**Serving robot for restaurants: product brief**

**Who and why**
- Restaurant chains rent the robot through dealers. It carries dishes from kitchen to table and brings used ones back, while waiters stay with the guests.
- Between trips it shows advertising, which pays part of the rent.

**What it is**
- An indoor wheeled delivery robot with four levels for dishes. It finds its own way and docks itself to charge.

**Load and reach**
- 10 kg on each level, 40 kg in all.
- Covered dishes 120 mm tall fit anywhere on a level.
- Dishes can be reached from at least three sides.

**Where it runs**
- It passes and turns round in a 700 mm aisle.
- Ramps of 5 degrees, door sills of 20 mm.
- Up to 1.2 m/s, 10 hours on a charge.
- No taller than 1.4 m, so that staff see over it.
- At most 65 kg empty, for two people and a van ramp.

**Safety**
- Emergency stop to ISO 13850. From full speed with full load it stands within 0.5 m on a dry, level floor.
- It stays put on a ramp when power fails.
- Staff can push it aside by hand.
- A 0.3 litre drink tipped over on any level reaches no electrics.

**Must accept**
- The standard 21.5 inch advertising panel, upright: outline 292 × 496 mm, mount 100 × 100 mm, M4.
- A second screen for a face that guests can touch.

**Service**
- Dealers' technicians change wheels, battery and fuses in the restaurant with hand tools.

**Numbers**
- 2,000 a year.
- Factory cost up to 3,500 euros, with tools written off over 6,000 robots.

**Our means**
- Own assembly hall, machine shop, sheet-metal shop and test floor. Regular suppliers for castings, plastics, rubber, extrusions, tube, electronics, glass, coatings and drives.

---

**Turning inside 700 mm**

The aisle sets the plan. A robot that steers by the difference of two wheels turns about the middle of its axle, so I put the axle in the middle of the body. The farthest point is then the front corner of the bumper, 320 mm out: a circle of 641 mm. An axle 200 mm further back would put that corner 505 mm out and sweep 1,010 mm, so that layout is out. The trays may be as large as this circle allows. At 430 × 435 mm with corners of 100 mm they reach 295 mm from the centre.

**Six wheels on an uneven floor**

With a middle axle the body needs casters at both ends, and six wheels don't all touch a real floor. When the front casters stand on a 20 mm sill, the body at the axle rises by 20 × 213 / 393 = 11 mm. Rigid drive wheels would hang in the air. So the body stands on four sprung casters, and each drive wheel trails on a sprung rocker that drops 16 mm.

Laden mass is 59.2 + 40 = 99.2 kg. Starting up a 5 degree ramp at 0.5 m/s² takes 85 N for the slope, 50 N for the start and about 20 N of rolling drag: 155 N, or 5.4 N m a wheel. I buy hub motors with a 140 mm tyre, 8.5 N m rated and 25.5 N m peak. A geared motor would give the torque too, but it adds a gearbox to the cost and would stick out inboard of the wheel, where the rocker is.

Each suspension spring is squeezed by 19 mm at just under 6 N/mm, 113 N. With about 3.5 kg of wheel unit, the two tyres press with some 295 N. The rocker's pivot is 112 mm ahead of the axle and 55 mm up, so half of the forward thrust is added to that load. The ramp start then needs a friction of 155 / 372 = 0.42. The price is paid in braking, when the same geometry takes load off the tyres.

The motors have spring-applied brakes of 6 N m, which give 171 N at the floor against the 85 N that holds the robot on the ramp. A button in the back of the head lifts them while staff push.

**Dishes on one column**

Corner posts would carry trays well, but they stand in the way of hands and leave no face for a large screen. I put one column at the front, with the advertising panel on it and three trays cantilevered behind. The fourth level is the deck over the base. Sides and rear stay open.

Three trays of 98 N, centred 243 mm behind the uprights, make 72 N m. Two aluminium bars of 20 × 40 mm take it to two steel foot rails, 5 mm thick, on the frame posts. At the rail's narrowest place, 213 mm ahead of the trays' middle, the web is 39 mm deep and carries 31 N m of dishes: about 24 MPa on the web alone, before the trays' own weight and the notch effect of the corner. I use S355 because sills multiply this. My estimate over a square 20 mm sill at 0.3 m/s is 250 MPa for a 4 mm web, 70% of the yield stress. At 5 mm it is 200 MPa, or 224 MPa if the stiffer web draws a harder shock, still to be tested; fatigue over many sills is to be worked out.

M6 bolts in clearance holes would let a tray droop, so two spring pins set each arm level. The trays are 217 mm apart. The arms hang 66 mm down near the column, which leaves 137 mm over the mat of the tray below at the worst place.

**Drinks above electronics**

A tray holds about 0.4 litres beside its mat before it overflows. Its rim is lower at the front corners, so the rest runs down beside the column onto the deck and not over the guests. Under the deck, a lid on soft foam covers the controller and the power board. The waist pan has four drains, which drip on the outward-falling rim of the base, outside a 4.5 mm kerb.

The lidar looks out of a slot between this kerb and the waist. Depth cameras look from base and chin, and a third camera looks at the ceiling. Ultrasonic sensors face both ways, since the lidar can't see behind the robot.

**What gets a tool**

Over 6,000 robots, each 30,000 euros of tooling adds 5 euros to a robot. At that rate I give moulds to what guests see and spills touch: twelve injection moulds, eleven for ABS and one for the flame-retardant dock panel. Thermoformed skins would have cheaper tools, but bosses, laps and screw wells would all have to be bonded on. One mould makes all three trays. Moulding asks for draft, so the base's skirt leans by 2 degrees.

The frame gets no tools. Cast frame parts would have to be recut each time a bought sensor or computer changes. Laser-cut plates, folded brackets, turned posts and sawn bars need a new file and at most a new drilling jig. Most of the steel lies low, where its weight steadies the robot; the upper plate, uprights and display carrier are aluminium. The rockers are milled from aluminium bar, with the pivot reamed for two polymer bushes.

Motors, casters, battery, converter, computers, sensors and screens are bought.

**Leads, assembly and service**

Each motor's leads leave through its hollow axle and run to the frame beside the rocker. Supply, stop and tray leads go up one side of the column, most data leads up the other, through grommets in the plates.

The robot is built upward from the lower plate: casters and rockers, posts, equipment plate, upper plate, column, head and skins. What needs service goes on last. The battery slides out to the rear after the dock panel and a retainer. Casters unscrew from below through 120 mm holes, and the hub motors come out downward through cut-outs in the lower plate, so for both the robot must be raised or laid down. The fuses lie under the deck and the hatch lid.

**Check against the brief**

- 10 kg a level: to be tested. The foot rails hold it at rest by the sum above; the moulded trays and shocks need a test.
- Dishes of 120 mm: met. The head overhangs the front of the top tray, so it stands high enough to leave 130 mm there. With head and shoulders 60 mm lower, the first 65 mm of that tray would have as little as 70 mm of height. Reach from three sides: met.
- Aisle of 700 mm: met as drawn, 495 mm wide, 641 mm to turn. The foam and the casters must share the 29 mm left on each side with the steering error, still to be tested.
- Height: met, 1,319 mm. Mass: not shown. 59.2 kg is an estimate, and 60.6 kg with the larger pack leaves 4.4 kg for foam, ballast and error, to be worked out and weighed.
- 1.2 m/s: met, at 164 rpm of the motors' rated 169. Ramp: met on torque, 5.4 of 8.5 N m; the friction of 0.42 is to be tested, on wet floors too.
- Sill of 20 mm: to be tested. A square one needs a run of 0.15 to 0.3 m/s; at a creep the tyres may slip. Square edges must not be taken at full speed: even 5 mm webs can't take the shock of four times the speed, and the foot rails could bend. So every sill is marked on the robot's map, and the controller slows to 0.3 m/s before it.
- 10 hours: missed with a worn pack. 777 Wh at a mean of 75 W is 10.4 hours, with a new pack run flat, still to be tested. Worn to 80% it gives 8.3 hours, so it needs 40 Ah: 11 hours even then. That pack is about a third larger and its bay is full, so the converter ahead of it must move. Where to is to be worked out.
- Stop within 0.5 m: to be tested. 171 N on 99.2 kg gives 0.42 m, which leaves the brakes 0.07 s to close, and needs a friction of about 0.8. With less grip, stiffer suspension springs must press the tyres harder. Down a 5 degree ramp the brakes alone would need about 0.8 m from full speed, so the controller keeps to 0.8 m/s there: 0.37 m, plus the closing time.
- Holding on a ramp: met by the brakes, 171 N against 85 N. Nose down, the tyres press with only 253 N and need a friction of 0.34, to be tested likewise.
- ISO 13850: not shown yet. One contact informs the controller, the other shuts the brakes and stops the drives, whose power is then cut. The standard wants yellow behind the red button, so the dish round it is yellow ABS and not light grey like the head. It also wants at least performance level c, which must be worked out for the stop loop and its relays.
- Pushing by hand: met. On the pack alone, the brakes would stay shut when it is dead or the main switch is off. So the release button has a small battery of its own on the head bracket: nine lithium cells, 27 V and 1.5 Ah, lift two brakes of 8 W for over an hour. A relay keeps them off while the pack is live and switched on, or everyday pushes would drain them. Technicians try it at each service with the main switch off. A pressed stop overrides it, so staff twist that free before they push.
- Spilt drink: to be tested. The slots for the tray arms are open, though they lie under the trays. Any that leaks needs a collar round its arm.
- Finding its way and docking: to be tested. Sensors, charging strips and infrared receiver are drawn, the dock isn't.
- Both screens: met as drawn, 292 × 496 mm on M4 at 100 × 100 mm, and a 10.1 inch touch face. Service with hand tools: met by layout for battery and fuses; to be tested for wheels, since 59 kg must first be raised or laid down, with a jack or stand still to be chosen.
- Cost: not costed. Parts, work and tools must be summed against 3,500 euros before release, and the hall's hours against 2,000 robots a year. The tool-free frame, the shared tray mould and the gearless drive serve it.

Two more weak spots. The bumper is only 14 mm of rubber ahead of steel and ends at the sides: it reports a touch but can't absorb one at full speed. It needs soft foam at front and sides, and near people a speed which that foam can absorb, to be tested. And a push of about 70 N at the face unloads the front casters of the empty robot. A harder one can topple it, so the casters must move outward, with ballast between them. How much is to be worked out for every side, within 700 mm, 65 kg and the 0.5 m stop.

**It can still topple and bruise**

The model below has neither the foam nor the wider casters with their ballast, and it still has the smaller pack. All of these hold up its release.

design.py (build123d, millimetres) builds the pieces and their assembly, and ends with product, the parts list, where each made piece names the folder of its shop programs. Its other words: bodies: what moves as one, the first standing still; joins: how the copies of a body hold; joints: a tree, each at 0 in the pose drawn; holds_by: the pair that keeps a setting, or hand, or load; stops: copies that meet at the end of a range; rolls: how it runs on the floor; springs: their two ends; cables: drawn only; order: each copy with the way it comes from, and how far; show: about six seconds of the product at work; along: threaded on before the wire is fixed; carries: the load of its use; yearly: how many are made in a year; spec: the ratings, loads, sizes and flows of such a product; drives: what moves each axis; tools: tool points with their payload. Part 1 of 3:

FILE: design.py
"""Restaurant delivery robot: two sprung hub wheels, four sprung casters, a display column, a head and four tray levels."""

import functools
import math

from build123d import *


# Plan of the body: arcs (radius, angle at which each ends) from the nose round to the side; the rear is alike
nose_y = -268
plan_arcs = ((1200, 5.5), (95, 57), (200, 90))
wall, gap = 3, 0.4

# Base: height, and how far the outline stands outside the plan
base_levels = ((33, 13), (161.5, 8.4), (203, 0))
base_foot, base_top, base_edge_r = base_levels[0][0], base_levels[-1][0], 6
roof_top, roof_fall = base_top + 1.5, (-6, -22)  # the rim of the roof falls outward between these growths
kerb_top, kerb_inset, kerb_t = roof_top + 4.5, 2.6, 2  # a kerb under the slot liner and round the lidar keeps spills out
eye_z, eye_pane, eye_opening = 177, (89, 26), (82, 20)
lenses = ((-32, 0), (-16, 0), (8, 5), (31, 0))  # place, and how much longer than round
sonar_xs, sonar_z, sonar_face, sonar_d = (-134, -104, 104, 134), 180, 21, 18
corner_sonar_xs, corner_sonar_z = (-175, 175), 125  # at the rear
pane_t = 1.5
bumper_z, bumper_h, bumper_grow, bumper_end_y, bumper_end_l, bumper_end_proud = 30, 20, 27, -26, 36, 2.5
bumper_slot, bumper_flange, lead_y = (17, 22.5, 15), -5, -70  # room for the ribbon switch, flange and lead

# Column: the white shell ends at a seam that rounds into the waist
waist_z, waist_top, deck_top = 235, 277, 298
front_wall, seam_y, ear_r = 3.9, -207, 50
back_y, waist_seam_y, cover_foot = -180, -120, 290
# Shoulders: height, how far the column leans back, how far it draws in
shoulder = ((1025, 0, 0), (1042, 0.9, 0), (1060, 4, 0), (1080, 10, 0), (1100, 18, 0.3), (1115, 25, 1.7),
            (1127, 31, 5.5), (1137, 37, 12.5), (1144, 41, 21), (1149, 44, 31), (1152, 46, 42))
display_z, display_window, ledge = 711, (288, 500, 53), 8
display_glass_t, glass_t, tape_t = 3, 2.5, 0.5  # each glass counts with its tape
sprue_z, sprue_d = display_z - display_window[1] / 2 + ledge / 2, 5

# Head, section by section: y, lean, half width, height above and below face_z, fullness above and below
face_z, face_glass = 1209.5, (138.5, 95.5, 3.6)  # high enough for a covered dish under the head
bezel_rows = ((-269, 10, 143.5, 100.5, 100.5, 3.6, 3.6), (-252, 8.5, 147.7, 101.3, 121, 3.45, 3.8),
              (-233, 6, 150.6, 101.6, 136, 3.3, 3.9), (-212, 3, 152.3, 102, 143, 3.2, 3.9), (-188, 0, 153.2, 102.8, 146, 3.15, 3.9))
skull_rows = ((-208, 0, 153.4, 102.7, 144.5, 3.2, 3.9), (-181, 0, 152.6, 102.1, 141, 3.1, 3.7), (-155, 0, 150.5, 101.5, 132, 2.95, 3.4),
              (-132, 0, 145, 99.6, 118, 2.8, 3.1), (-113, 0, 132, 91, 101, 2.7, 2.9), (-101, 0, 112, 75, 81, 2.6, 2.7),
              (-95, 0, 84, 54, 58, 2.5, 2.5))
head_seam_y, tongue_y, tongue_half = -206, -190, (26, 58)
temple, temple_fade = ((151, 1201), (154.5, 1201), (154.5, 1216), (151, 1244)), 5  # a low pad on each side of the head shell ends in a step
chin_at, chin_dip, chin_pane, chin_opening = (-277.2, 1098.4), 40, (93, 15), (82, 11)
sky_at, sky_tilt, sky_d = (-223, 1310.8), 2.5, 40
stop_y, dish_top, dish_d, dish_h, stop_cap_d, stop_stroke = -163, 1311, 50, 5, 26, 3.5
stop_flat = 7  # from the axis to the flat that keys a 16 mm switch
release_z, release_stroke = face_z + 30, 1.5  # brake release in the back of the head
release_battery, release_battery_at = (52, 52, 35), (72, face_z - 8)  # lifts the brakes when the pack is dead
face_panel, face_opening = (229, 149, 5), (221, 140)  # 10.1 inch panel

# Trays; heights count from the lower edge of the skirt
tray_z, tray_pitch, tray_size, tray_y = 492, 217, (430, 435, 100), 40.5
tray_floor, tray_rim, tray_low_rim, rim_step_y, mat_t = 12, 24, 16.5, -120, 2
low_rim_end_y = -154  # behind the column the rim is high again
tray_zs = [tray_z + k * tray_pitch for k in range(3)]
deck_floor, deck_rim, deck_front_y = 290, 9, -108
gutter, deck_lap = (374, 62, 12), 4  # behind the column a gutter leads the trays' overflow into the hollow; the skirt laps the waist
tray_screws, tray_rib_ys = [(sx * 130, y) for sx in (-1, 1) for y in (-150, 165)], range(-185, 201, 35)

# Running gear
plate_t, plate_grow = 5, 9.3
plate_top = base_foot + plate_t
wheel_x, wheel_d, wheel_w, axle_d, axle_flats = 182, 140, 48, 17, 12
axle_z = wheel_d / 2
# All four casters are on the frame. Each wheel hangs in a link whose polyurethane spring gives from 110 N on, at 30 N/mm, for 10 mm
front_caster, rear_caster, caster_room = (124, 200), (136, 193), 60
caster_h, caster_wheel, caster_trail, caster_pitch = 105, 75, 20, 52
link_y, link_z, link_swing, caster_spring, caster_spring_y, caster_spring_z = -12, 42.5, 18, (20, 30), -13, 72
bridge_y, bridge_t, bridge_half, bridge_legs, bridge_leg_halves, bridge_foot, bridge_lip = front_caster[1], 3, 160, (-61.5, 38.5), (76, 56), 23.5, 18
bridge_screws = [(-64, -76), (64, -76), (-40, 53), (40, 53)]
stand_w, stand_foot, stand_ys, stand_screws = 74, 57, (90, 144, 228), (98, 38)  # rear caster bracket: inside, reach of its feet, front, heel and tail
# Each drive wheel trails on a sprung rocker. The pivot stands half as high as it is ahead, so half of the thrust presses the tyre down
rocker_x, rocker_w, rocker_low, rocker_top, rocker_tail, lug_l, lug_chamfer, post_notch = 119, 40, 45, 90, 28, 24, 5, (14, 40, 4)
pivot_y, pivot_z, pivot_d, pivot_l, pivot_thread = -112, 55, 12, 50, (10, 16)  # shoulder screw ISO 7379
clevis_w, clevis_l, clevis_t, clevis_pitch = 43, 48, 4, (23, 34)  # pivot bracket; the width is inside
bush, bush_press, pivot_play = (14, 11, 20, 1), 0.06, 0.06  # outside, length under the flange, flange and its thickness; interference; play once pressed in
clamp_x, cap_size, cap_screw_y = 123, (32, 48, 10), 17
bump_buffer, droop_buffer, buffer_y, upper_buffer_y, spring_seat, buffer_stud = (20, 30), (20, 15), -40, -52, (20, 8), 10
droop, bump = 8, 7.6  # degrees to the buffers: 16 mm down, where a 20 mm sill under the front casters takes 11, and 15 mm up
tyre_room = (-8, 76)  # middle and length: the soft bump buffers give 15 mm more, for a 20 mm sill with the casters sprung right in
spring_wire, spring_d, spring_coils, spring_free = 3, 27, 10, 89  # 113 N at 6 N/mm: the drive wheels bear half of the empty robot
post_x, post_ys, post_af = 136, (-72, 120), 14
shelf_z, shelf_t, upper_t = 160, 3, 4
shelf_top, upper_z = shelf_z + shelf_t, waist_z + wall
upper_top, post_length, spring_fitted = upper_z + upper_t, shelf_z - plate_top, shelf_z - rocker_top
bumper_screw_grow, bumper_screw_angles, bumper_screw_y, spacer_d = 2.5, (1.7, 5, 62), -45, 7

# Frame of the column
upright_x, upright_y, upright_size, upright_tap, upright_top = 105, -203, (20, 40), 11, 1058
upright_front, upright_side = upright_y - upright_size[1] / 2, upright_x + upright_size[0] / 2
rail_t, rail_bend_r, rail_end_y, rail_flange, rail_bolt_zs = 5, 8, 200, 35, (261, 400)
throat_r, throat_dip, throat_run = 12, 7, 60  # a rail's web dips under the back cover, to meet its gusset in a wide round
arm_t, arm_end_y, arm_depth, arm_flange, arm_bolts = 3, 235, (66, 18), 24, (17, 55)
pin_y, pin_size, arm_pins, rail_pin_zs = -192, (5, 16), (14, 58), (270, 388)  # two spring pins set each arm level and each upright plumb
sheet_t, carrier_half, carrier_span, crossbar_span = 2, 168, (455, 945), (290, 430)
carrier_screw_zs, crossbar_screw_zs, head_screw_zs, cover_screw_zs = (465, 630, 790, 930), (305, 415), (1023, 1048), (380, 590, 800, 1018)
shell_boss_x, shell_boss_zs = 160, (305, 480, 711, 925)
saddle_x, saddle_zs, saddle_size = 70, (350, 560, 790, 930), (24, 29, 6)
vesa, display_panel = 100, (292, 496, 11)  # VESA 100 on a 21.5 inch panel
head_t, head_shelf_z = 3, 1282
bezel_bosses = [(sx * 124, face_z + dz) for sx in (-1, 1) for dz in (-35, 35)]
skull_wells = [(sx * 95, face_z + dz) for sx in (-1, 1) for dz in (-50, 35)]

# Hidden fixings of the shells
base_wells = {-1: [(sx * x, y) for sx in (-1, 1) for x, y in ((182, -56), (165, -76))],
              1: [(sx * x, y) for sx in (-1, 1) for x, y in ((178, 40), (100, 215))]}
base_opening_w, base_opening_l, base_gates = 300, {-1: 84, 1: 196}, {-1: (46, -105), 1: (0, 222)}
liner_wells = [(sx * 122, y) for sx in (-1, 1) for y in (-24, 155)]
liner_front_y, liner_nose, liner_grow, liner_t = -92, (108, -126), -20, 2.5
deck_wells = [(sx * x, y) for sx in (-1, 1) for x, y in ((172, -42), (165, 170))]
hatch_w, hatch_ys, driver_d = 112, (-62, 196), 10.5  # over the control board and the power board; each driver hole takes a deck plug
lid_lap, gasket_t, gasket_squeezed, lid_screws = 14, 3, 2, [(sx * 63, y) for sx in (-1, 1) for y in (-50, 67, 184)]
seal_t, seal_squeezed, seal_h, plug_size = 2, 1.4, 6, (11, 6)
drains, drain_d, spout = [(sx * 210, y) for sx in (-1, 1) for y in (-80, 100)], 5, (8, 4)
duct_x, duct_d = 90, 32
base_lap, head_lap, base_rib_ys, base_rib_l, cover_rib_zs = 5, 3, (50, 130), 95, range(400, 941, 108)
pilot, small_pilot, boss_d, well_d, clinch_d = 2.8, 2.3, 7.5, 13, 5.4

# Electrics
battery_size, battery_y, battery_port_x, battery_port_z = (150, 190, 85), 130, 58, 92
battery_front, battery_back = battery_y - battery_size[1] / 2, battery_y + battery_size[1] / 2
strap_y, strap_l, strap_foot_l, strap_pitch, pad_size, pad_t, pad_squeezed = 82, 86, 48, (177, 32), (76, 36), 5, 3.5
retainer_t, retainer_top, retainer_screw_x, retainer_tongue_x, retainer_tongue = 4, 153, 18, 40, (30, 4)
lidar_y, lidar_d, lidar_stand, lidar_pitch, lidar_feet_x = -140, 66, 16, 54, 52
camera_size, camera_back, camera_screws = (88, 20, 25), 30, [(-22.5, 5), (22.5, 5)]
eye_screws = [(-22, -226), (22, -226)]
pcb_t, standoff_h = 1.6, 12
power_board, power_holes, power_y = (130, 100), (120, 90), 128
control_board, control_holes, control_y = (104, 76), (94, 66), -20
sensor_board, sensor_holes, sensor_stand = (64, 26), 54, 9
sensor_h, sensor_air, sensor_pane, funnel_d = 1, 0.3, (14, 1), 8  # the window lies right on top of the sensor, which else would see it
# Middles of the boards' sockets
power_plugs = {"battery": (-48, -37), "left wheel": (22, -42), "right wheel": (22, -8), "switch": (-56, -8), "converter": (-56, 6),
               "cord": (4, 26), "dock": (4, 39), "link": (46, 41), "sense": (28, 33)}
control_plugs = {"link": (-33, -31), "bumper": (33, -31), "light": (-45, -16), "left wheel": (-45, 14), "supply": (-28, 31), "fan": (-12, 31),
                 "computer": (3, 31), "stop": (18, 31), "right wheel": (33, 31), "sense": (-45, -1), "battery": (34, 11), "release": (-2, 23.5), "rear": (20, -4),
                 **{f"sonar {k}": (-16.5 + 11 * k, -31) for k in range(4)}, **{f"tray {k}": (45, -21 + 14 * k) for k in range(4)}}
sensor_plug = (14, 7.8)
# Sockets of the bought units, from the middle of the face that carries them
computer_ports, computer_port_z = {"lidar": -60, "network": -40, "chin": -20, "ceiling": 0, "supply": 20, "bus": 40, "camera": 60}, 120
converter_ports, converter_port_z = {"in": -30, "control": -10, "computer": 20, "column": 38}, 51
player_ports = {"network": -40, "left speaker": -20, "display": 0, "right speaker": 20, "supply": 40}
player_top_ports = {"microphone": -14, "face": 10}
sensor_zs = [deck_floor + 42] + [z + tray_floor + 40 for z in tray_zs]
computer_size, computer_y, computer_ears = (150, 90, 32), -191, (164, 66)
converter_size, converter_y, converter_ears = (104, 70, 30), -14, (120, 66)
player_size, player_z, player_holes = (110, 80, 22), 860, (96, 66)
speaker_size, speaker_x, speaker_z, speaker_holes = (56, 50, 30), 32, 392, [(-20, -17), (20, 17)]
grille_zs, mesh_size = (speaker_z, player_z + 20), (120, 50, 0.3)
resistor_at, resistor_holes = (60, -84), [(-10.7, -20), (10.7, 20)]
dock_y, dock_size, dock_z = 281, (190, 124, 12), 96
dock_strip, dock_strip_zs, dock_stud_x, terminal_size = (68, 12, 1.5), (50, 72), 22, (7.5, 10, 0.8)
dock_wells, dock_tab_half, dock_tab_z = ((79, 62), (42, 146)), 52, 138
dock_row_z, dock_row_x, dock_recess = 134, 70, (32, 28, 6)  # the switch and the socket lie behind the face of the dock strips
dock_sonars, receiver_z, receiver_size = [(-79, 100), (79, 100)], 89, (28, 10, 12)
fan_z, fan_size, fan_pitch = 120, (40, 10), 32


UP = (Align.CENTER, Align.CENTER, Align.MIN)
DOWN = (Align.CENTER, Align.CENTER, Align.MAX)
FAR = 600


def sin(degrees):
    return math.sin(math.radians(degrees))


def cos(degrees):
    return math.cos(math.radians(degrees))


def tan(degrees):
    return math.tan(math.radians(degrees))


def corners(w, h, x=0, y=0):
    return [(x + sx * w / 2, y + sy * h / 2) for sx in (-1, 1) for sy in (-1, 1)]


def aim(point, way):
    """A plane at the point whose z runs along the way."""
    return Plane(point, x_dir=(0, 1, 0) if abs(way[0]) > 0.9 else (1, 0, 0), z_dir=way)


def front(y, z=0, x=0, rise=0):
    """A plane that looks forward, and upward by the rise."""
    return aim((x, y, z), (0, -cos(rise), sin(rise)))


def rear(y, z=0, x=0):
    return aim((x, y, z), (0, 1, 0))


def level(z, x=0, y=0):
    return aim((x, y, z), (0, 0, 1))


def under(z, x=0, y=0):
    return aim((x, y, z), (0, 0, -1))


def peg(at, d, length, draft=0):
    """A round body that stands on the plane and widens by the draft."""
    with BuildPart(at) as p:
        if draft:
            Cone(d / 2, d / 2 + length * tan(draft), length, align=UP)
        else:
            Cylinder(d / 2, length, align=UP)
    return p.part


def turned(*profile):
    """A round body from its (radius, z) outline."""
    with BuildPart() as p:
        with BuildSketch(Plane.XZ):
            Polygon(*profile, align=None)
        revolve(axis=Axis.Z)
    return p.part


def ring(inner, outer, z0, z1):
    return turned((inner / 2, z0), (outer / 2, z0), (outer / 2, z1), (inner / 2, z1))


def slab(at, w, h, r, length, draft=0):
    """A rounded rectangle that stands on the plane and narrows by the draft."""
    with BuildPart() as p:
        with BuildSketch(at):
            if r >= h / 2:
                SlotOverall(w, h)
            elif r:
                RectangleRounded(w, h, r)
            else:
                Rectangle(w, h)
        extrude(amount=length, taper=draft)
    return p.part


def rib(at, w, h, height):
    """A rib whose root, w by h, lies on the plane."""
    return slab(at, w, h, 0, height, 0.7)


def folded(plane, points, t, width, r=None):
    """Sheet of thickness t along the line through its middle, bent at an inner radius of r, or else of t."""
    with BuildPart() as p:
        with BuildSketch(plane):
            with BuildLine():
                FilletPolyline(*points, radius=(r or t) + t / 2)
            trace(line_width=t)
        extrude(amount=width / 2, both=True)
    return p.part


def plan_point(angle, grow=0):
    """The point of the plan's front right quarter at which its normal has turned by the angle."""
    x, y, start = 0, nose_y, 0
    for r, end in plan_arcs:
        stop = min(end, angle)
        x, y, start = x + r * (sin(stop) - sin(start)), y + r * (cos(start) - cos(stop)), stop
    return x + grow * sin(angle), y - grow * cos(angle)


def plan_angle(axis, value, grow=0):
    """The angle at which the plan reaches that x (axis 0) or y (axis 1)."""
    low, high = 0, 90
    while high - low > 1e-6:
        middle = (low + high) / 2
        low, high = (middle, high) if plan_point(middle, grow)[axis] < value else (low, middle)
    return low


@functools.cache
def plan(grow=0):
    a, b, c = (end for _, end in plan_arcs)

    def at(angle, sx, sy):
        x, y = plan_point(angle, grow)
        return sx * x, sy * y

    with BuildSketch() as s:
        with BuildLine():
            for k in (1, -1):
                ThreePointArc(at(a, -1, k), at(0, 1, k), at(a, 1, k))
                Line(at(c, k, 1), at(c, k, -1))
                for sx in (1, -1):
                    ThreePointArc(at(a, sx, k), at((a + b) / 2, sx, k), at(b, sx, k))
                    ThreePointArc(at(b, sx, k), at((b + c) / 2, sx, k), at(c, sx, k))
        make_face()
    return s.sketch.face()


def plan_body(*levels):
    """A body through the plan at each (height, growth)."""
    with BuildPart() as p:
        loft([Pos(0, 0, z) * plan(grow) for z, grow in levels], ruled=True)
    return p.part


def plan_band(inner, outer, z0, z1, end_y=FAR):
    """The band between two growths of the plan, from the nose back to end_y."""
    with BuildPart() as p:
        with BuildSketch(level(z0)):
            add(plan(outer))
            add(plan(inner), mode=Mode.SUBTRACT)
            with Locations((0, end_y)):
                Rectangle(FAR, FAR, align=(Align.CENTER, Align.MIN), mode=Mode.SUBTRACT)
        extrude(amount=z1 - z0)
    return p.part


def oval(w, top, bottom, n_top, n_bottom, count=32):
    """A full oval: n is 2 for an ellipse, and larger for squarer corners."""
    points = []
    for k in range(count):
        a = 360 * k / count - 90
        h, n = (top, n_top) if 0 <= a <= 180 else (bottom, n_bottom)
        r = (abs(cos(a)) ** n + abs(sin(a)) ** n) ** (-1 / n)
        points.append(Vector(w * r * cos(a), h * r * sin(a)))
    return Face(Wire([Edge.make_spline(points, periodic=True, parameters=list(range(count + 1)))]))


def slopes(points):
    """The angle by which each point's chord turns away from the first coordinate."""
    near = [(points[max(k - 1, 0)], points[min(k + 1, len(points) - 1)]) for k in range(len(points))]
    return [math.degrees(math.atan2(b[1] - a[1], b[0] - a[0])) for a, b in near]


# ---------------------------------------------------------------- the skin

(crease_z, crease_grow), (_, foot_grow) = base_levels[1], base_levels[0]
band_lean = math.degrees(math.atan2(crease_grow, base_top - crease_z))
eye = front(nose_y - (base_top - eye_z) * tan(band_lean), eye_z, rise=band_lean)
face = front(bezel_rows[0][0], face_z, rise=bezel_rows[0][1])
chin = front(*chin_at, rise=-chin_dip)
sky = front(*sky_at, rise=90 - sky_tilt)
dish_floor = dish_top - dish_h
head_plate_y = upright_front - head_t
posts = [(sx * post_x, y) for sx in (-1, 1) for y in post_ys]
ducts = [(-duct_x, 0), (duct_x, 0)]
base_screws = base_wells[-1] + base_wells[1]
bumper_screws = [(sx * x, y) for sx in (-1, 1) for x, y in [plan_point(a, bumper_screw_grow) for a in bumper_screw_angles]
                 + [(plan_point(90, bumper_screw_grow)[0], bumper_screw_y)]]


def sonar(x):
    """Where an ultrasonic transducer sits on the sloping band, square to it."""
    grow = (base_top - sonar_z) * tan(band_lean)
    turn = plan_angle(0, abs(x), grow)
    way = (math.copysign(sin(turn), x) * cos(band_lean), -cos(turn) * cos(band_lean), sin(band_lean))
    return Plane((x, plan_point(turn, grow)[1], sonar_z), z_dir=way)


def corner_sonar(x):
    """Where a transducer sits in a rear corner of the skirt"""
    lean = math.degrees(math.atan2(foot_grow - crease_grow, crease_z - base_foot))
    grow = foot_grow - (corner_sonar_z - base_foot) * tan(lean)
    turn = plan_angle(0, abs(x), grow)
    way = (math.copysign(sin(turn), x) * cos(lean), cos(turn) * cos(lean), sin(lean))
    return Plane((x, -plan_point(turn, grow)[1], corner_sonar_z), z_dir=way)


@functools.cache
def base_body(inset=0):
    """The base, or what lies deeper than the inset in it, which is open below."""
    lean = (foot_grow - crease_grow) / (crease_z - base_foot)
    with BuildPart() as p:
        add(plan_body((base_foot - inset, foot_grow - inset + inset * lean), (crease_z - inset / 10, crease_grow - inset),
                      (base_top - inset, inset * (tan(band_lean) - 1 / cos(band_lean)))))
        fillet(p.edges().group_by(Axis.Z)[-1], base_edge_r - inset)
        add(plan_body((base_top - inset, roof_fall[0]), (roof_top - inset, roof_fall[1])))
    return p.part


def shoulder_rows(inset):
    turns = slopes([(z, draw) for z, _, draw in shoulder])
    return [(z - inset * sin(a), lean, draw + inset * cos(a)) for (z, lean, draw), a in zip(shoulder, [0] + turns[1:])]


@functools.cache
def column_body(inset=0):
    with BuildPart() as p:
        extrude(Pos(0, 0, waist_z - inset) * plan(-inset), amount=shoulder[0][0] - waist_z + inset, dir=(0, 0, 1))
        loft([Pos(0, lean, z) * plan(-draw) for z, lean, draw in shoulder_rows(inset)])
    return p.part


@functools.cache
def before_seam(shift=0):
    """All that lies in front of the white shell's edge, moved back and up by the shift."""
    line = [(seam_y + lean + shift, z) for z, lean, _ in shoulder]
    y, z, r, top = seam_y + shift, waist_top + shift, ear_r - shift, (line[-1][0] + 40, line[-1][1] + 60)
    with BuildPart() as p:
        with BuildSketch(Plane.YZ):
            with BuildLine():
                Spline(line)
                Polyline(line[-1], top, (-FAR, top[1]), (-FAR, 0), (waist_seam_y + shift, 0), (waist_seam_y + shift, z), (y + r, z))
                RadiusArc((y + r, z), (y, z + r), r)
                Line((y, z + r), line[0])
            make_face()
        extrude(amount=FAR, both=True)
    return p.part


def back_section(z, lean, draw, inset):
    half = plan_point(plan_angle(1, seam_y, inset - draw), inset - draw)[0] - gap - inset
    y0, y1 = seam_y + lean - 3 - inset, back_y + lean - inset
    with BuildSketch(level(z)) as s:
        flank = [(half + (seam_y + lean - y) * tan(14), y) for y in (y0, y1)]
        Polygon(*flank, *[(-x, y) for x, y in flank[::-1]], align=None)
        fillet(s.vertices().group_by(Axis.Y)[-1], 18 - inset)
    return s.sketch.face()


@functools.cache
def back_body(inset=0):
    """The back of the column"""
    with BuildPart() as p:
        extrude(back_section(shoulder[0][0], 0, inset, inset), amount=shoulder[0][0] - cover_foot + inset, dir=(0, 0, -1))
        loft([back_section(*row, inset) for row in shoulder_rows(inset)])
    return p.part


@functools.cache
def bezel_body(inset=0):
    turns = slopes([(row[0], row[4]) for row in bezel_rows])
    with BuildPart() as p:
        loft([front(y, face_z, rise=rise) * oval(w - inset, top - inset, bottom - inset / cos(a), *n)
              for (y, rise, w, top, bottom, *n), a in zip(bezel_rows, turns)])
    return p.part


@functools.cache
def skull_body(inset=0):
    turns = [0] + [-a for a in slopes([(row[0], row[2]) for row in skull_rows])[1:-1]] + [90]
    with BuildPart() as p:
        loft([front(y - inset * (sin(a) if a else 0.3), face_z) * oval(w - inset * cos(a), top - inset * cos(a), bottom - inset * cos(a), *n)
              for (y, _, w, top, bottom, *n), a in zip(skull_rows, turns)])
    return p.part


@functools.cache
def head_seat(grow):
    """The room that the head takes between the shoulders."""
    y, _, w, top, bottom, *n = bezel_rows[-1]
    with BuildPart() as p:
        loft([front(at, face_z) * oval(w + grow + more, top + grow + more, bottom + grow + more, *n) for at, more in ((y - 6, 0.2), (y + 94, 2))])
    return p.part


def before_head_seam(shift=0):
    """What belongs to the bezel: all in front of the seam, and a tongue behind the ceiling camera."""
    with BuildPart() as p:
        add(slab(front(head_seam_y + shift, face_z), FAR, FAR, 0, 200))
        with BuildSketch(level(face_z + 80)):
            edge = [(tongue_half[1] + shift, head_seam_y + shift), (tongue_half[0] + shift, tongue_y + shift)]
            Polygon((0, head_seam_y - 5), *edge, *[(-x, y) for x, y in edge[::-1]], align=None)
        extrude(amount=40)
    return p.part


def well(at, length, inset=0):
    """A screw well that stands on the plane, or the room that lies deeper than the inset in it."""
    return peg(at.offset(inset * 1.5), well_d - 2 * inset, length, 1)


def hatch(z, w, length, grow=0):
    return slab(level(z, 0, sum(hatch_ys) / 2), w + 2 * grow, hatch_ys[1] - hatch_ys[0] + 2 * grow, 6, length)


def service_hatches(z, w=hatch_w):
    """Ways down from under the deck to the boards and to the screws of the base shells."""
    return [hatch(z - 1, w, 8)] + [peg(level(z - 1, x, y), driver_d, 8) for x, y in base_screws]


# ---------------------------------------------------------------- mouldings

def pane_seat(floor, pane, opening, margin=0):
    """Seat and opening of a sloping window, drafted so that its steel leaves forward."""
    depth, slope = 3, floor.z_dir.Z / floor.z_dir.Y
    more, (w, h) = depth * abs(slope) + 0.2, (v + gap + 2 * margin for v in pane)
    with BuildPart() as p:
        with BuildSketch(floor.offset(-margin)):
            SlotOverall(w, h)
        with BuildSketch(floor.offset(depth)) as mouth:
            with Locations((0, depth * slope / 2)):
                SlotOverall(w + more, h + more)
        loft(ruled=True)
        extrude(mouth.sketch, amount=90, dir=(0, -1, 0))
        if opening:
            with BuildSketch(floor):
                SlotOverall(*opening)
            extrude(amount=4, dir=(0, 1, 0))
    return p.part


eye_floor, chin_floor = eye.offset(-pane_t - 0.4), chin.offset(-pane_t - 0.2)


def eye_cut():
    return pane_seat(eye_floor, eye_pane, eye_opening)


def skirt_rib(sx, y):
    """Runs down the inside of a base shell from its roof."""
    x, top, foot = plan_point(plan_angle(1, -abs(y)))[0], base_top - 1, base_top - base_rib_l
    with BuildPart() as p:
        for z, inner, t in ((foot, x + 5, 0.7), (top, x - 6, 2.4)):
            with BuildSketch(level(z, sx * (inner + 15), y)):
                Rectangle(30, t)
        loft(ruled=True)
        add(base_body(wall - 1), mode=Mode.INTERSECT)
    return p.part


def liner_outline(inset):
    with BuildSketch() as s:
        add(plan(liner_grow - inset))
        split(bisect_by=rear(liner_front_y + inset))
        fillet(s.vertices().group_by(Axis.Y)[0], 25 - inset)
    return s.sketch


def roof_kerb():
    """Stands round every opening of the roof, just inside the foot of the slot liner, which drips outside it"""
    with BuildPart() as p:
        for inset, taper, mode in ((0, 2, Mode.ADD), (kerb_t, -2, Mode.SUBTRACT)):
            with BuildSketch(level(roof_top - 1)):
                add(liner_outline(kerb_inset + inset))
                SlotCenterPoint((0, 0), (0, lidar_y), lidar_d + 5 + 2 * (kerb_t - inset))
            extrude(amount=kerb_top - roof_top + 1, dir=(0, 0, 1), taper=taper, mode=mode)
    return p.part


def base_half(side):
    """Half of the base, which slides off past the posts."""
    with BuildPart() as p:
        add([base_body(), roof_kerb(), peg(under(kerb_top, *base_gates[side]), 4.2, kerb_top - base_top, 2)])  # the pip takes the sprue
        split(bisect_by=aim((0, side * gap / 2, 0), (0, side, 0)))
        # The rear half has a lip, and the front half a rebate for it
        with BuildPart(mode=Mode.ADD if side > 0 else Mode.SUBTRACT):
            add(base_body(wall / 2 + side * 0.1))
            split(bisect_by=rear(side * gap / 2 - base_lap))
        split(bisect_by=level(base_foot))
        add(base_body(wall), mode=Mode.SUBTRACT)
        add([skirt_rib(sx, side * y) for sx in (-1, 1) for y in base_rib_ys])
        add(slab(level(base_top - 10), base_opening_w, 2 * base_opening_l[side], 6, 20), mode=Mode.SUBTRACT)
        for x, y in base_wells[side]:
            add(well(level(shelf_top, x, y), roof_top - shelf_top - 1))
            add([well(level(shelf_top, x, y), roof_top - shelf_top, 2), peg(level(shelf_z, x, y), 5.2, 9)], mode=Mode.SUBTRACT)
    return p.part


def base_front_blank():
    with BuildPart() as p:
        add(base_half(-1))
        # Slot for the lidar and notch for the bumper's lead
        with BuildSketch(level(base_top - 10)):
            SlotCenterPoint((0, 0), (0, lidar_y), lidar_d + 4)
        extrude(amount=20, mode=Mode.SUBTRACT)
        add(slab(level(base_foot - 1, plan_point(90, foot_grow)[0], lead_y), 20, 8, 0, 13, 3), mode=Mode.SUBTRACT)
    return p.part


def make_base_front():
    with BuildPart() as p:
        add(base_front_blank())
        add(eye_cut(), mode=Mode.SUBTRACT)
        add([peg(sonar(x).offset(-8), sonar_d, 12) for x in sonar_xs], mode=Mode.SUBTRACT)
    return p.part


def base_rear_blank():
    """Rear half of the base with a notch for the dock panel"""
    with BuildPart() as p:
        add(base_half(1))
        top = dock_z + dock_size[1] / 2 + gap
        with BuildSketch(front(dock_y + 10)) as notch:
            Trapezoid(dock_size[0] + 2 * gap + 2 * top * tan(0.6), top, 89.4, align=(Align.CENTER, Align.MIN))
            fillet(notch.vertices().group_by(Axis.Y)[-1], 8 + gap)
        extrude(amount=30, mode=Mode.SUBTRACT)
    return p.part


def make_base_rear():
    with BuildPart() as p:
        add(base_rear_blank())
        add([peg(corner_sonar(x).offset(-8), sonar_d, 12) for x in corner_sonar_xs], mode=Mode.SUBTRACT)
    return p.part


liner_top, liner_bottom, over_ducts = waist_z - gap, kerb_top + gap, 2 * duct_x + duct_d + 4


def liner_body(inset=0):
    with BuildSketch() as s:
        add(liner_outline(inset))
        with Locations((0, liner_nose[1] + inset)):
            Rectangle(liner_nose[0] - 2 * inset, 60, align=(Align.CENTER, Align.MIN))
        with Locations((0, lidar_y)):
            Circle(lidar_d / 2 + 2 + inset, mode=Mode.SUBTRACT)
        fillet(s.vertices().group_by(Axis.Y)[0], 6 - inset)
    with BuildPart() as p:
        extrude(Pos(0, 0, liner_top) * s.sketch, amount=liner_top - liner_bottom - inset, dir=(0, 0, -1), taper=2.5)
    return p.part


def make_slot_liner():
    """Hides the posts, the cables and the openings of the base shells behind the lidar"""
    with BuildPart() as p:
        add(liner_body())
        add(liner_body(liner_t), mode=Mode.SUBTRACT)
        for x, y in liner_wells:
            add(well(level(shelf_top, x, y), liner_bottom + 1 - shelf_top))
            add([well(level(shelf_top, x, y), liner_bottom + 1 - shelf_top, 2), peg(level(shelf_z, x, y), 5.2, 9)], mode=Mode.SUBTRACT)
        add([peg(level(kerb_top, x, y), post_af + 4, 5) for x, y in posts] + service_hatches(liner_bottom, over_ducts), mode=Mode.SUBTRACT)
    return p.part


def pan_body(inset=0):
    return plan_body((waist_z + inset, -1.6 - inset), (waist_top - gap + 2 * inset, -inset))


def make_waist_pan():
    """White band round the waist, and the ceiling of the lidar slot."""
    with BuildPart() as p:
        add(pan_body())
        add(plan_body((waist_top - 1, -1.7), (waist_top + deck_lap - gap, -1.85)))  # lip behind the deck's skirt
        add(pan_body(wall), mode=Mode.SUBTRACT)
        split(bisect_by=rear(waist_seam_y + gap))
        add(plan_body((waist_z, -front_wall - 0.8), (upper_z, -front_wall - 0.6)))
        add([peg(level(waist_z - 10, x, y), boss_d - 0.5, 11, 1) for x, y in deck_wells])
        add([peg(level(waist_z - 8, x, y), pilot, 12) for x, y in deck_wells], mode=Mode.SUBTRACT)
        # Spouts drip outside the kerb, on the falling rim of the base
        add([peg(level(waist_z - spout[1], x, y), spout[0], spout[1] + 1, 2) for x, y in drains])
        add([peg(under(upper_z + 1, x, y), drain_d, 10) for x, y in drains], mode=Mode.SUBTRACT)
        add([peg(level(waist_z - 1, x, y), post_af + 4, 5) for x, y in posts] + service_hatches(waist_z, over_ducts), mode=Mode.SUBTRACT)
    return p.part


def deck_hollow(grow=0):
    """Outline of the lowest tray's hollow."""
    with BuildSketch() as s:
        add(plan(grow - deck_rim))
        split(bisect_by=rear(deck_front_y - grow))
        fillet(s.vertices().group_by(Axis.Y)[0], 30 + grow)
    return s.sketch


def deck_body(inset=0):
    with BuildPart() as p:
        add(plan_body((waist_top - inset, -inset), (deck_top - inset, -0.8 - inset)))
        fillet(p.edges().group_by(Axis.Z)[-1], max(4 - inset, 2.5))
        extrude(Pos(0, 0, deck_top + 1) * deck_hollow(inset * 0.8), amount=deck_top + 1 - deck_floor + inset, dir=(0, 0, -1),
                taper=8, mode=Mode.SUBTRACT)
        # The gutter's floor is level with the top of the mat
        (w, length, r), grow = gutter, inset * 0.8
        add(slab(under(deck_top + 1, 0, deck_front_y), w + 2 * grow, 2 * (length + grow), r + grow, deck_top + 1 - deck_floor - mat_t + inset, 8),
            mode=Mode.SUBTRACT)
    return p.part


def make_deck():
    """The lowest tray, which is also the lid of the waist."""
    with BuildPart() as p:
        add(deck_body())
        add(deck_body(wall), mode=Mode.SUBTRACT)
        add(before_seam(seal_squeezed), mode=Mode.SUBTRACT)
        # Rebate for the lip of the waist pan, cut-out round the back cover, ribs and screw wells
        with BuildPart(mode=Mode.SUBTRACT):
            add(plan_body((waist_top - 1, -1.4), (waist_top + deck_lap, -1.55)))
            split(bisect_by=rear(waist_seam_y))
        extrude(back_section(waist_top, 0, -seal_squeezed, -seal_squeezed), amount=30, dir=(0, 0, 1), mode=Mode.SUBTRACT)
        add([rib(under(deck_floor - 2, x, 65), 1.8, 310, 20) for x in (-160, -50, 50, 160)])
        add([rib(under(deck_floor - 2, 0, y), 216 if y < rail_end_y else 322, 1.8, 20) for y in (-70, 0, 70, 140, 210)])
        for x, y in deck_wells:
            add(well(level(upper_top, x, y), deck_floor - upper_top - 1))
            add(well(level(upper_top, x, y), deck_floor - upper_top, 2), mode=Mode.SUBTRACT)
            add(peg(level(upper_top, x, y), 4.8, 5), mode=Mode.SUBTRACT)
    return p.part


def tray_room(z, length, inset, way):
    w, d, r = tray_size
    return slab(aim((0, 0, z), (0, 0, way)), w - 2 * inset, d - 2 * inset, r - inset, length, -1.5)


def make_tray():
    w, d, r = tray_size
    with BuildPart() as p:
        add(slab(Plane.XY, w, d, r, tray_rim, 1.5))
        add(tray_room(tray_floor, tray_rim, 4, 1), mode=Mode.SUBTRACT)
        add(tray_room(tray_floor - wall, tray_floor, 3, -1), mode=Mode.SUBTRACT)
        # The rim steps down at the front corners, so that a spill overflows beside the column
        with BuildSketch(Plane.YZ):
            step, end = rim_step_y - tray_y, low_rim_end_y - tray_y
            Polygon((end, tray_low_rim), (step, tray_low_rim), (step + 4, tray_rim + 1), (end - 4, tray_rim + 1), align=None)
        extrude(amount=w, both=True, mode=Mode.SUBTRACT)
        # Ribs and bosses underneath
        root = tray_floor - wall + 1
        with BuildPart():
            add([rib(under(root, 0, y), w, 1.8, root) for y in tray_rib_ys])
            add([rib(under(root, x, 0), 1.8, d, root) for x in (-tray_screws[-1][0], 0, tray_screws[-1][0])])
            add(tray_room(root, root, 1.5, -1), mode=Mode.INTERSECT)
        add([peg(level(0, x, y), boss_d - 1, root, 1) for x, y in tray_screws])
        add([peg(level(0, x, y), small_pilot, tray_floor - wall) for x, y in tray_screws], mode=Mode.SUBTRACT)
    return p.part


def display_prism(grow):
    w, h, r = display_window
    return slab(front(seam_y - 20, display_z), w + 2 * grow, h + 2 * grow, r + grow, 60)


def display_layer(outer, inner, grow):
    """What lies between two depths under the white shell's face, within the display window."""
    with BuildPart() as p:
        add(plan_band(-inner, -outer, display_z - FAR / 2, display_z + FAR / 2, seam_y))
        add(display_prism(grow), mode=Mode.INTERSECT)
    return p.part


def front_shell_blank():
    with BuildPart() as p:
        add(column_body())
        add(column_body(front_wall), mode=Mode.SUBTRACT)
        add(before_seam(), mode=Mode.INTERSECT)
        add(bezel_body(-1.5), mode=Mode.SUBTRACT)
        add(head_seat(1.5), mode=Mode.SUBTRACT)
        # Ledge and recess for the cover glass
        add(display_layer(1, display_glass_t + wall, 2.5))
        add(display_layer(-1, display_glass_t, 0), mode=Mode.SUBTRACT)
        add(display_prism(-ledge), mode=Mode.SUBTRACT)
        # Bosses for the screws from behind
        for x, z in shell_bosses:
            for d, draft, floor, mode in ((boss_d - 0.5, 0.6, 1, Mode.ADD), (pilot, 0, 2.4, Mode.SUBTRACT)):
                with BuildPart(mode=mode):
                    add(peg(front(upright_front - sheet_t, z, x), d, 30, draft))
                    add(plan_body((z - 9, -floor), (z + 9, -floor)), mode=Mode.INTERSECT)
    return p.part


def make_front_shell():
    with BuildPart() as p:
        add(front_shell_blank())
        add(peg(rear(nose_y, sprue_z), sprue_d, 10), mode=Mode.SUBTRACT)  # the sprue is drilled out of the ledge
    return p.part


shell_bosses = [(sx * shell_boss_x, z) for sx in (-1, 1) for z in shell_boss_zs]
cover_screws = [(sx * upright_x, z) for sx in (-1, 1) for z in cover_screw_zs]


sensor_face_y = back_y - wall - sensor_stand
funnel_y = sensor_face_y + sensor_h + sensor_air + sensor_pane[1]


def sensor_funnel(z, grow=0, length=14):
    """The hollow through which a tray sensor looks, or the wall round it."""
    return peg(rear(funnel_y, z), funnel_d + 2 * grow, length, 25)


def cover_rib(sx, z):
    """Stiffens the flank of the back cover, and reaches in behind the white shell's edge to keep the seam flush."""
    tip, root = [plan_point(plan_angle(1, y, -front_wall - 0.3), -front_wall - 0.3) for y in (seam_y - 5, seam_y + 1)]
    outline = [(tip[0] - 6, tip[1]), tip, root, (root[0] + 3, root[1]), (root[0] - 1, back_y - 12), (root[0] - 8, back_y - 4),
               (root[0] - 17, back_y - 2), (root[0] - 45, back_y - 2)]
    with BuildPart() as p:
        with BuildSketch(level(z)):
            Polygon(*[(sx * x, y) for x, y in outline][::sx], align=None)
        extrude(amount=1, both=True)
        add(rib(front(back_y - 1, z), FAR, 1.9, 34), mode=Mode.INTERSECT)
    return p.part


def make_back_cover():
    """Grey back of the column"""
    with BuildPart() as p:
        add(back_body())
        add(back_body(wall), mode=Mode.SUBTRACT)
        add(before_seam(gap), mode=Mode.SUBTRACT)
        add(skull_body(-1.2), mode=Mode.SUBTRACT)
        add([peg(front(back_y + 2, z, x), 6.6, 8) for x, z in cover_screws], mode=Mode.SUBTRACT)
        add([cover_rib(sx, z) for sx in (-1, 1) for z in cover_rib_zs])
        for z in sensor_zs:
            add(sensor_funnel(z, wall, back_y - 1 - funnel_y))
            add(sensor_funnel(z), mode=Mode.SUBTRACT)
            for x in (-sensor_holes / 2, sensor_holes / 2):
                add(peg(rear(sensor_face_y, z, x), 6, sensor_stand + 1.5, 1))
                add(peg(rear(sensor_face_y, z, x), small_pilot, sensor_stand + 0.5), mode=Mode.SUBTRACT)
        # Slots for the tray arms, and grilles for the speakers and for warm air
        with BuildSketch(front(back_y + 2)):
            for z in tray_zs:
                for sx in (-1, 1):
                    with Locations((sx * (upright_side + arm_t / 2), z - arm_depth[0] / 2)):
                        Rectangle(arm_t + 3, arm_depth[0] + 3)
                    with Locations((sx * (upright_side + arm_flange / 2), z - 2)):
                        Rectangle(arm_flange + 3, 7)
            with Locations([(sx * speaker_x, z) for sx in (-1, 1) for z in grille_zs]):
                with GridLocations(0, 7, 1, 6):
                    SlotOverall(44, 3)
        extrude(amount=8, mode=Mode.SUBTRACT)
    return p.part


def sky_cut():
    with BuildPart() as p:
        for depth, d, length in ((pane_t, sky_d + gap, 70), (wall + 1, sky_d - 14, 10)):
            with BuildSketch(sky.offset(-depth)):
                Circle(d / 2)
            extrude(amount=length, dir=(0, 0, 1))
    return p.part


def face_outline(grow=0):
    w, h, n = face_glass
    return oval(w + grow, h + grow, h + grow, n, n)


def boss_core(x, z, grow=0):
    """Cores a long boss of the bezel from the front, under the glass."""
    return peg(front(head_plate_y - 12 + grow, z, x), 4.4 + 2 * grow, 50, 0.6)


def neck_notch():
    """The way into the head for its bracket and cables, widest at the seam"""
    flank = [(88 - abs(y - head_seam_y) * tan(5), y) for y in (head_plate_y - 2, head_seam_y, head_plate_y + 34)]
    with BuildPart() as p:
        with BuildSketch(level(face_z - 160)) as s:
            Polygon(*flank, *[(-x, y) for x, y in flank[::-1]], align=None)
            fillet(s.vertices().group_by(Axis.Y)[0] + s.vertices().group_by(Axis.Y)[-1], 4)
        extrude(amount=40)
    return p.part


def head_lip(play=0):
    """Within this the bezel laps under the head shell; with play it is the shell's rebate"""
    with BuildPart() as p:
        add(skull_body(wall / 2 + 0.2 - play))
        add(before_head_seam(head_lap + 2 * play), mode=Mode.INTERSECT)
    return p.part


def bezel_blank():
    with BuildPart() as p:
        add(bezel_body())
        fillet(p.faces().filter_by(GeomType.PLANE).sort_by(Axis.Y)[0].edges(), 2)
        add(before_head_seam(), mode=Mode.INTERSECT)
        add(head_lip())
        split(bisect_by=front(tongue_y + head_lap / 2))
        with BuildPart(mode=Mode.SUBTRACT):
            add(bezel_body(wall))
            split(bisect_by=face.offset(-glass_t - wall), keep=Keep.BOTTOM)
        extrude(face.offset(-glass_t) * face_outline(0.6), amount=5, dir=(0, -1, 0), mode=Mode.SUBTRACT)
        add(pane_seat(chin_floor, chin_pane, chin_opening), mode=Mode.SUBTRACT)
        # Opening for the panel, and bosses
        add(slab(front(head_plate_y, face_z), *face_opening, 3, 80), mode=Mode.SUBTRACT)
        for x, z in bezel_bosses:
            with BuildPart():
                add(peg(front(head_plate_y, z, x), boss_d, 60, 0.6))
                split(bisect_by=face.offset(-glass_t - 1), keep=Keep.BOTTOM)
            add([peg(front(head_plate_y, z, x), pilot, 14), boss_core(x, z)], mode=Mode.SUBTRACT)
        add(neck_notch(), mode=Mode.SUBTRACT)
    return p.part


def make_head_bezel():
    with BuildPart() as p:
        add(bezel_blank())
        add(sky_cut(), mode=Mode.SUBTRACT)
    return p.part


def dish_body(length, inset=0):
    """The dish round the stop button; its flank is also its seat in the head."""
    return peg(level(dish_floor - wall + inset, 0, stop_y), dish_d - 2 * (dish_h + wall - inset) * tan(15) - 2 * inset, length, 15)


def skull_blank():
    with BuildPart() as p:
        add(skull_body())
        for sx in (-1, 1):
            with BuildSketch(front(head_seam_y)):
                Polygon(*[(sx * x, z) for x, z in temple][::sx], align=None)
            extrude(amount=32, dir=(-sx * tan(temple_fade), 1, tan(1)))
        add(skull_body(wall), mode=Mode.SUBTRACT)
        add(before_head_seam(gap), mode=Mode.SUBTRACT)
        add(head_lip(0.2), mode=Mode.SUBTRACT)
        # Screw wells, and holes for the microphone and the brake release
        with BuildPart():
            add([skull_body(1), slab(front(head_seam_y, face_z), 260, 160, 0, 30)])
            add(Compound([well(rear(upright_front, z, x), 140) for x, z in skull_wells]), mode=Mode.INTERSECT)
        for x, z in skull_wells:
            add([well(rear(upright_front, z, x), 140, 2), peg(rear(upright_front, z, x), 4.5, 5)], mode=Mode.SUBTRACT)
        add([peg(front(skull_rows[-1][0], face_z, x), 2, 5) for x in (-3.6, 0, 3.6)], mode=Mode.SUBTRACT)
        add(peg(front(skull_rows[-1][0], release_z), 16.3, 5), mode=Mode.SUBTRACT)
        add(neck_notch(), mode=Mode.SUBTRACT)
    return p.part


def make_head_shell():
    with BuildPart() as p:
        add(skull_blank())
        add(dish_body(30), mode=Mode.SUBTRACT)
    return p.part


def make_stop_dish():
    with BuildPart() as p:
        add(dish_body(dish_h + wall))
        add(dish_body(dish_h + wall, wall), mode=Mode.SUBTRACT)
        # 16 mm panel hole, with a flat that takes the twist
        with BuildSketch(level(dish_floor - wall, 0, stop_y)):
            Circle(8.15)
            with Locations((0, stop_flat + 0.15)):
                Rectangle(16, 2, align=(Align.CENTER, Align.MIN), mode=Mode.SUBTRACT)
        extrude(amount=wall, mode=Mode.SUBTRACT)
    return p.part


dock_seats = [rear(y, z, sx * x) for y, (x, z) in zip((battery_back + retainer_t, battery_back), dock_wells) for sx in (-1, 1)]


def dock_body(inset=0):
    (w, h, depth), (recess_w, recess_h, sunk) = dock_size, dock_recess
    with BuildPart() as p:
        add(slab(rear(dock_y - depth - inset, dock_z), w - 2 * inset, h - 2 * inset, 8 - inset, depth, 1.5))
        add([slab(front(dock_y, dock_row_z, sx * dock_row_x), recess_w + 2 * inset, recess_h + 2 * inset, 5 + inset, sunk + inset, 10)
             for sx in (-1, 1)], mode=Mode.SUBTRACT)
    return p.part


def make_dock_panel():
    """The battery's door, which carries the dock strips, docking receiver, two transducers, charging socket, main switch and fan"""
    with BuildPart() as p:
        add(dock_body())
        add(dock_body(wall), mode=Mode.SUBTRACT)
        for at in dock_seats:
            add(well(at, dock_y - at.origin.Y - 1))
            add([well(at, dock_y - at.origin.Y, 2), peg(at, 5.2, 5)], mode=Mode.SUBTRACT)
        for x, z in corners(fan_pitch, fan_pitch, 0, fan_z)[::3]:
            add(peg(rear(dock_y - wall - 7, z, x), 6, 8, 1))
            add(peg(rear(dock_y - wall - 7, z, x), small_pilot, 7.2), mode=Mode.SUBTRACT)
        with BuildSketch(front(dock_y)):
            with Locations([(sx * dock_stud_x, z) for sx in (-1, 1) for z in dock_strip_zs]):
                Circle(2.25)
            with Locations((-dock_row_x, dock_row_z)):
                Rectangle(19.2, 12.9)  # cut-out of a 21 x 15 rocker switch
            with Locations((dock_row_x, dock_row_z)):
                Circle(8.15)
            with Locations(dock_sonars):
                Circle(sonar_d / 2)
            with Locations((0, receiver_z)):
                Rectangle(receiver_size[0] + 0.2, receiver_size[1] + 0.2)
            for dz in range(-15, 16, 6):
                with Locations((0, fan_z + dz)):
                    SlotOverall(36 if abs(dz) < 10 else 20, 3)
        extrude(amount=dock_size[2], mode=Mode.SUBTRACT)
    return p.part


def bumper_rail(grow, top, end_y):
    with BuildPart() as p:
        add(plan_body((bumper_z, grow), (top, grow - 0.6)))
        fillet(p.edges().group_by(Axis.Z)[-1], 6)
        fillet(p.edges().group_by(Axis.Z)[0], 2)
        split(bisect_by=front(end_y))
    return p.part


def lead_notch():
    return slab(level(bumper_z, plan_point(90, bumper_slot[0] - 2)[0], lead_y), 8, 11, 0, bumper_slot[2], 4)

def make_bumper():
    top, (inner, outer, depth) = bumper_z + bumper_h, bumper_slot
    with BuildPart() as p:
        add(bumper_rail(bumper_grow, top, bumper_end_y - 5))
        # The two ends are thicker and higher
        for sx in (-1, 1):
            width = bumper_grow + bumper_end_proud - foot_grow + 2
            with BuildPart() as end:
                with Locations((sx * plan_point(90, foot_grow - 2 + width / 2)[0], bumper_end_y - bumper_end_l / 2, bumper_z)):
                    Box(width, bumper_end_l, bumper_h + 2, align=UP)
                fillet(end.edges().group_by(Axis.Z)[-1] + end.edges().filter_by(Axis.Z), 5)
        add(plan_body((base_foot, foot_grow + 0.2), (top + 5, foot_grow + 0.2)), mode=Mode.SUBTRACT)
        # Flange, slot for the ribbon switch and notch for its lead
        add(plan_body((bumper_z, bumper_flange), (top, bumper_flange)), mode=Mode.SUBTRACT)
        add(slab(level(bumper_z - 1, 0, bumper_end_y), 2 * plan_point(90, foot_grow)[0], 12, 0, 5), mode=Mode.SUBTRACT)
        add(plan_band(inner, outer, bumper_z, bumper_z + depth, lead_y + 14), mode=Mode.SUBTRACT)
        add(lead_notch(), mode=Mode.SUBTRACT)
        add([peg(level(bumper_z, x, y), spacer_d - 0.2, 4) for x, y in bumper_screws], mode=Mode.SUBTRACT)
        add([peg(level(bumper_z, x, y), 2 * caster_room, 4) for x, y in casters[::2]], mode=Mode.SUBTRACT)
    return p.part


# ---------------------------------------------------------------- panes and mats

def camera_pane(size, lens_d):
    with BuildPart() as p:
        with BuildSketch():
            SlotOverall(*size)
            for x, more in lenses:
                with Locations((x, 0)):
                    SlotOverall(lens_d + more, lens_d, mode=Mode.SUBTRACT) if more else Circle(lens_d / 2, mode=Mode.SUBTRACT)
        extrude(amount=pane_t)
    return p.part


def make_base_window():
    return camera_pane(eye_pane, 13)


def make_chin_window():
    return camera_pane(chin_pane, 9)


def make_top_window():
    return peg(Plane.XY, sky_d, pane_t)


def make_sensor_window():
    return peg(Plane.XY, *sensor_pane)


def make_tray_mat():
    w, d, r = tray_size
    return slab(Plane.XY, w - 9, d - 9, r - 4.5, mat_t)


def make_deck_mat():
    with BuildPart() as p:
        extrude(deck_hollow(-1.8), amount=mat_t, dir=(0, 0, 1))
    return p.part


# ---------------------------------------------------------------- chassis and frame

def bridge_points(points):
    """Points of the caster bridge, whose y points forward, on the lower plate."""
    return [(-x, -bridge_y - y) for x, y in points]


def both_sides(*points):
    return [(sx * x, y) for sx in (-1, 1) for x, y in points]


casters = both_sides((front_caster[0], -front_caster[1]), rear_caster)
caster_holes = [at for sx in (-1, 1) for at in corners(caster_pitch, caster_pitch, sx * front_caster[0])]
rear_caster_screws = both_sides(*corners(caster_pitch, caster_pitch, *rear_caster))
stand_holes = corners(*stand_screws, 0, sum(stand_ys[:2]) / 2)
stand_feet = both_sides(*[(rear_caster[0] + x, y) for x, y in stand_holes])
pivot_screws = both_sides(*corners(*clevis_pitch, rocker_x, pivot_y))
spring_ats, buffer_ats, upper_buffer_ats = (both_sides((clamp_x, y)) for y in (0, buffer_y, upper_buffer_y))
computer_holes = corners(*computer_ears, 0, -bridge_y - computer_y)
converter_screws = corners(*converter_ears, 0, converter_y)
resistor_screws = [(sx * resistor_at[0] + x, resistor_at[1] + y) for sx in (-1, 1) for x, y in resistor_holes]
strap_screws = corners(*strap_pitch, 0, strap_y - (strap_l - strap_foot_l) / 2)
retainer_screws = both_sides((retainer_screw_x, dock_wells[1][1]))
lidar_feet = [(sx * lidar_feet_x, lidar_y) for sx in (-1, 1)]
board_posts = corners(*power_holes[::-1], 0, power_y) + corners(*control_holes, 0, control_y)
shelf_nuts = lidar_feet + eye_screws + liner_wells + base_screws
light_hole, light_hole_d = (-196, -160), 12  # beside a front caster, which keeps a sill off the light strip's lead
shelf_ducts = ducts + both_sides((88, -130), (78, 170)) + [(0, 40)]


def drilled(*patterns):
    """Circles for each (places, diameter)."""
    with BuildSketch() as s:
        for places, d in patterns:
            with Locations(places):
                Circle(d / 2)
    return s.sketch


def make_lower_plate():
    with BuildPart() as p:
        with BuildSketch():
            add(plan(plate_grow))
            # The hub motors go in and out from below: tyre, brake and axle cap
            for x, w, length in ((wheel_x, wheel_w + 8, wheel_d + 6), (wheel_x - 26, 42, brake_d + 8), (clamp_x + 10, 60, cap_size[1] + 4)):
                with Locations(both_sides((x, 0))):
                    RectangleRounded(w, length, 6, mode=Mode.SUBTRACT)
            with Locations((0, dock_y)):
                Rectangle(dock_size[0] + 2, 2 * dock_size[2] + 2, mode=Mode.SUBTRACT)
            with Locations(both_sides((retainer_tongue_x, battery_back + retainer_t / 2))):
                Rectangle(retainer_tongue[0] + 0.6, retainer_t + 0.6, mode=Mode.SUBTRACT)
            add(drilled((casters, 2 * caster_room), (posts, 9), ([light_hole], light_hole_d),
                        (pivot_screws + buffer_ats, 6), (bridge_points(bridge_screws) + stand_feet, 5), (bumper_screws + strap_screws, 4),
                        (resistor_screws + converter_screws, 3)), mode=Mode.SUBTRACT)
        extrude(amount=plate_t)
    return p.part


def make_caster_bridge():
    """Carries the front casters and the navigation computer; y points away from the axle."""
    (inner, outer), low, high = bridge_legs, bridge_t / 2, caster_h - plate_top + bridge_t / 2
    with BuildPart() as p:
        add(folded(Plane.YZ, [(inner - bridge_foot, low), (inner, low), (inner, high), (outer, high), (outer, low), (outer + bridge_foot, low)],
                   bridge_t, 2 * bridge_half))
        # The inner foot ends short of the pivot brackets, and beside the casters only a stiffening lip is left of the outer leg
        for y, half, height in zip(bridge_legs, bridge_leg_halves, (3 * bridge_t, caster_h - plate_top - bridge_lip)):
            with BuildSketch(Plane.XZ.offset(-y)):
                with Locations(both_sides((half + 60, 0))):
                    RectangleRounded(120, 2 * height, height / 4)
            extrude(amount=30, both=True, mode=Mode.SUBTRACT)
        extrude(drilled((bridge_screws, 5.5), (caster_holes, 6.4), (computer_holes, clinch_d)), amount=caster_h, mode=Mode.SUBTRACT)
    return p.part


def make_caster_bracket():
    """A hat section round a rear post, whose tail reaches over the caster."""
    (nose, heel, tail), height = stand_ys, caster_h - plate_top
    with BuildPart() as p:
        with Locations((0, (nose + tail) / 2)):
            add(top_hat(stand_w / 2, height, stand_foot, tail - nose, bridge_t))
        with BuildSketch(Plane.YZ):
            with Locations((heel, height - bridge_lip)):
                RectangleRounded(120, 120, 15, align=(Align.MIN, Align.MAX))
        extrude(amount=stand_foot, both=True, mode=Mode.SUBTRACT)
        holes = drilled((stand_holes, 5.5), (corners(caster_pitch, caster_pitch, 0, rear_caster[1]), 6.4), ([(0, post_ys[1])], post_af + 6))
        extrude(holes, amount=caster_h, mode=Mode.SUBTRACT)
    return p.part


def make_equipment_plate():
    middle = battery_back - shelf_t / 2
    with BuildPart() as p:
        with BuildSketch():
            add(plan(-8))
            split(bisect_by=rear(-240))
            with Locations((0, battery_back - 8)):
                Rectangle(2 * dock_tab_half + 6, 60, align=(Align.CENTER, Align.MIN), mode=Mode.SUBTRACT)
            with Locations(both_sides((wheel_x + 20, tyre_room[0]))):
                RectangleRounded(wheel_w + 44, tyre_room[1], 10, mode=Mode.SUBTRACT)
            add(drilled((posts, 9), (spring_ats + upper_buffer_ats, 8.7), (shelf_ducts, duct_d), (board_posts, 4.2), (shelf_nuts, clinch_d)), mode=Mode.SUBTRACT)
        extrude(amount=shelf_t)
        # A tab at the rear takes the battery retainer and the upper screws of the dock panel
        add(folded(Plane.YZ, [(middle - 12, shelf_t / 2), (middle, shelf_t / 2), (middle, dock_tab_z - shelf_z)], shelf_t, 2 * dock_tab_half))
        add([peg(rear(middle - 5, z - shelf_z, x), clinch_d, 10) for x, z in retainer_screws + both_sides(dock_wells[1])], mode=Mode.SUBTRACT)
    return p.part


def make_upper_plate():
    with BuildPart() as p:
        with BuildSketch():
            add(plan(-9))
            add(drilled((posts, 9), (ducts, duct_d), (deck_wells, 5.5), (lid_screws, 4)), mode=Mode.SUBTRACT)
        extrude(amount=upper_t)
        add(service_hatches(0), mode=Mode.SUBTRACT)
    return p.part


def hatch_cover(t, hole_d):
    with BuildPart() as p:
        add(hatch(0, hatch_w, t, lid_lap))
        extrude(drilled((lid_screws, hole_d)), amount=t, mode=Mode.SUBTRACT)
    return p.part


def make_hatch_lid():
    """Keeps spills off the boards."""
    return hatch_cover(sheet_t, 4.5)


def make_hatch_gasket():
    """Very soft closed-cell EPDM foam (14 kPa at 25%), which the thin lid squeezes between its screws too."""
    with BuildPart() as p:
        add(hatch_cover(gasket_t, 4.2))
        add(hatch(0, hatch_w, gasket_t), mode=Mode.SUBTRACT)
    return p.part


post_tap, post_stud = 18, 14


def hex_post(length):
    with BuildPart() as p:
        with BuildSketch():
            RegularPolygon(post_af / 2, 6, major_radius=False)
        extrude(amount=length)
        r = post_af / 2 - 0.3
        add(turned((0, 0), (r, 0), (r + 2, 2), (r + 2, length - 2), (r, length), (0, length)), mode=Mode.INTERSECT)
        add(peg(under(length), 8, post_tap), mode=Mode.SUBTRACT)
        add(peg(under(length - post_tap), 6.8, 5), mode=Mode.SUBTRACT)
    return p.part


def make_lower_post():
    with BuildPart() as p:
        add(hex_post(post_length))
        add([peg(level(0), 8, post_tap), peg(level(post_tap), 6.8, 5)], mode=Mode.SUBTRACT)
    return p.part


def make_upper_post():
    with BuildPart() as p:
        add(hex_post(upper_z - shelf_top))
        add([peg(under(0), 6.2, 2.5), peg(under(-2.5), 8, post_stud - 2.5)])
        chamfer(p.edges().group_by(Axis.Z)[0], 0.9)
    return p.part


rocker_nose, rocker_heel, rocker_under = pivot_y - lug_l / 2, pivot_y + lug_l / 2, axle_z + 0.5 - axle_flats / 2
cap_tap, buffer_tap = 14, 12
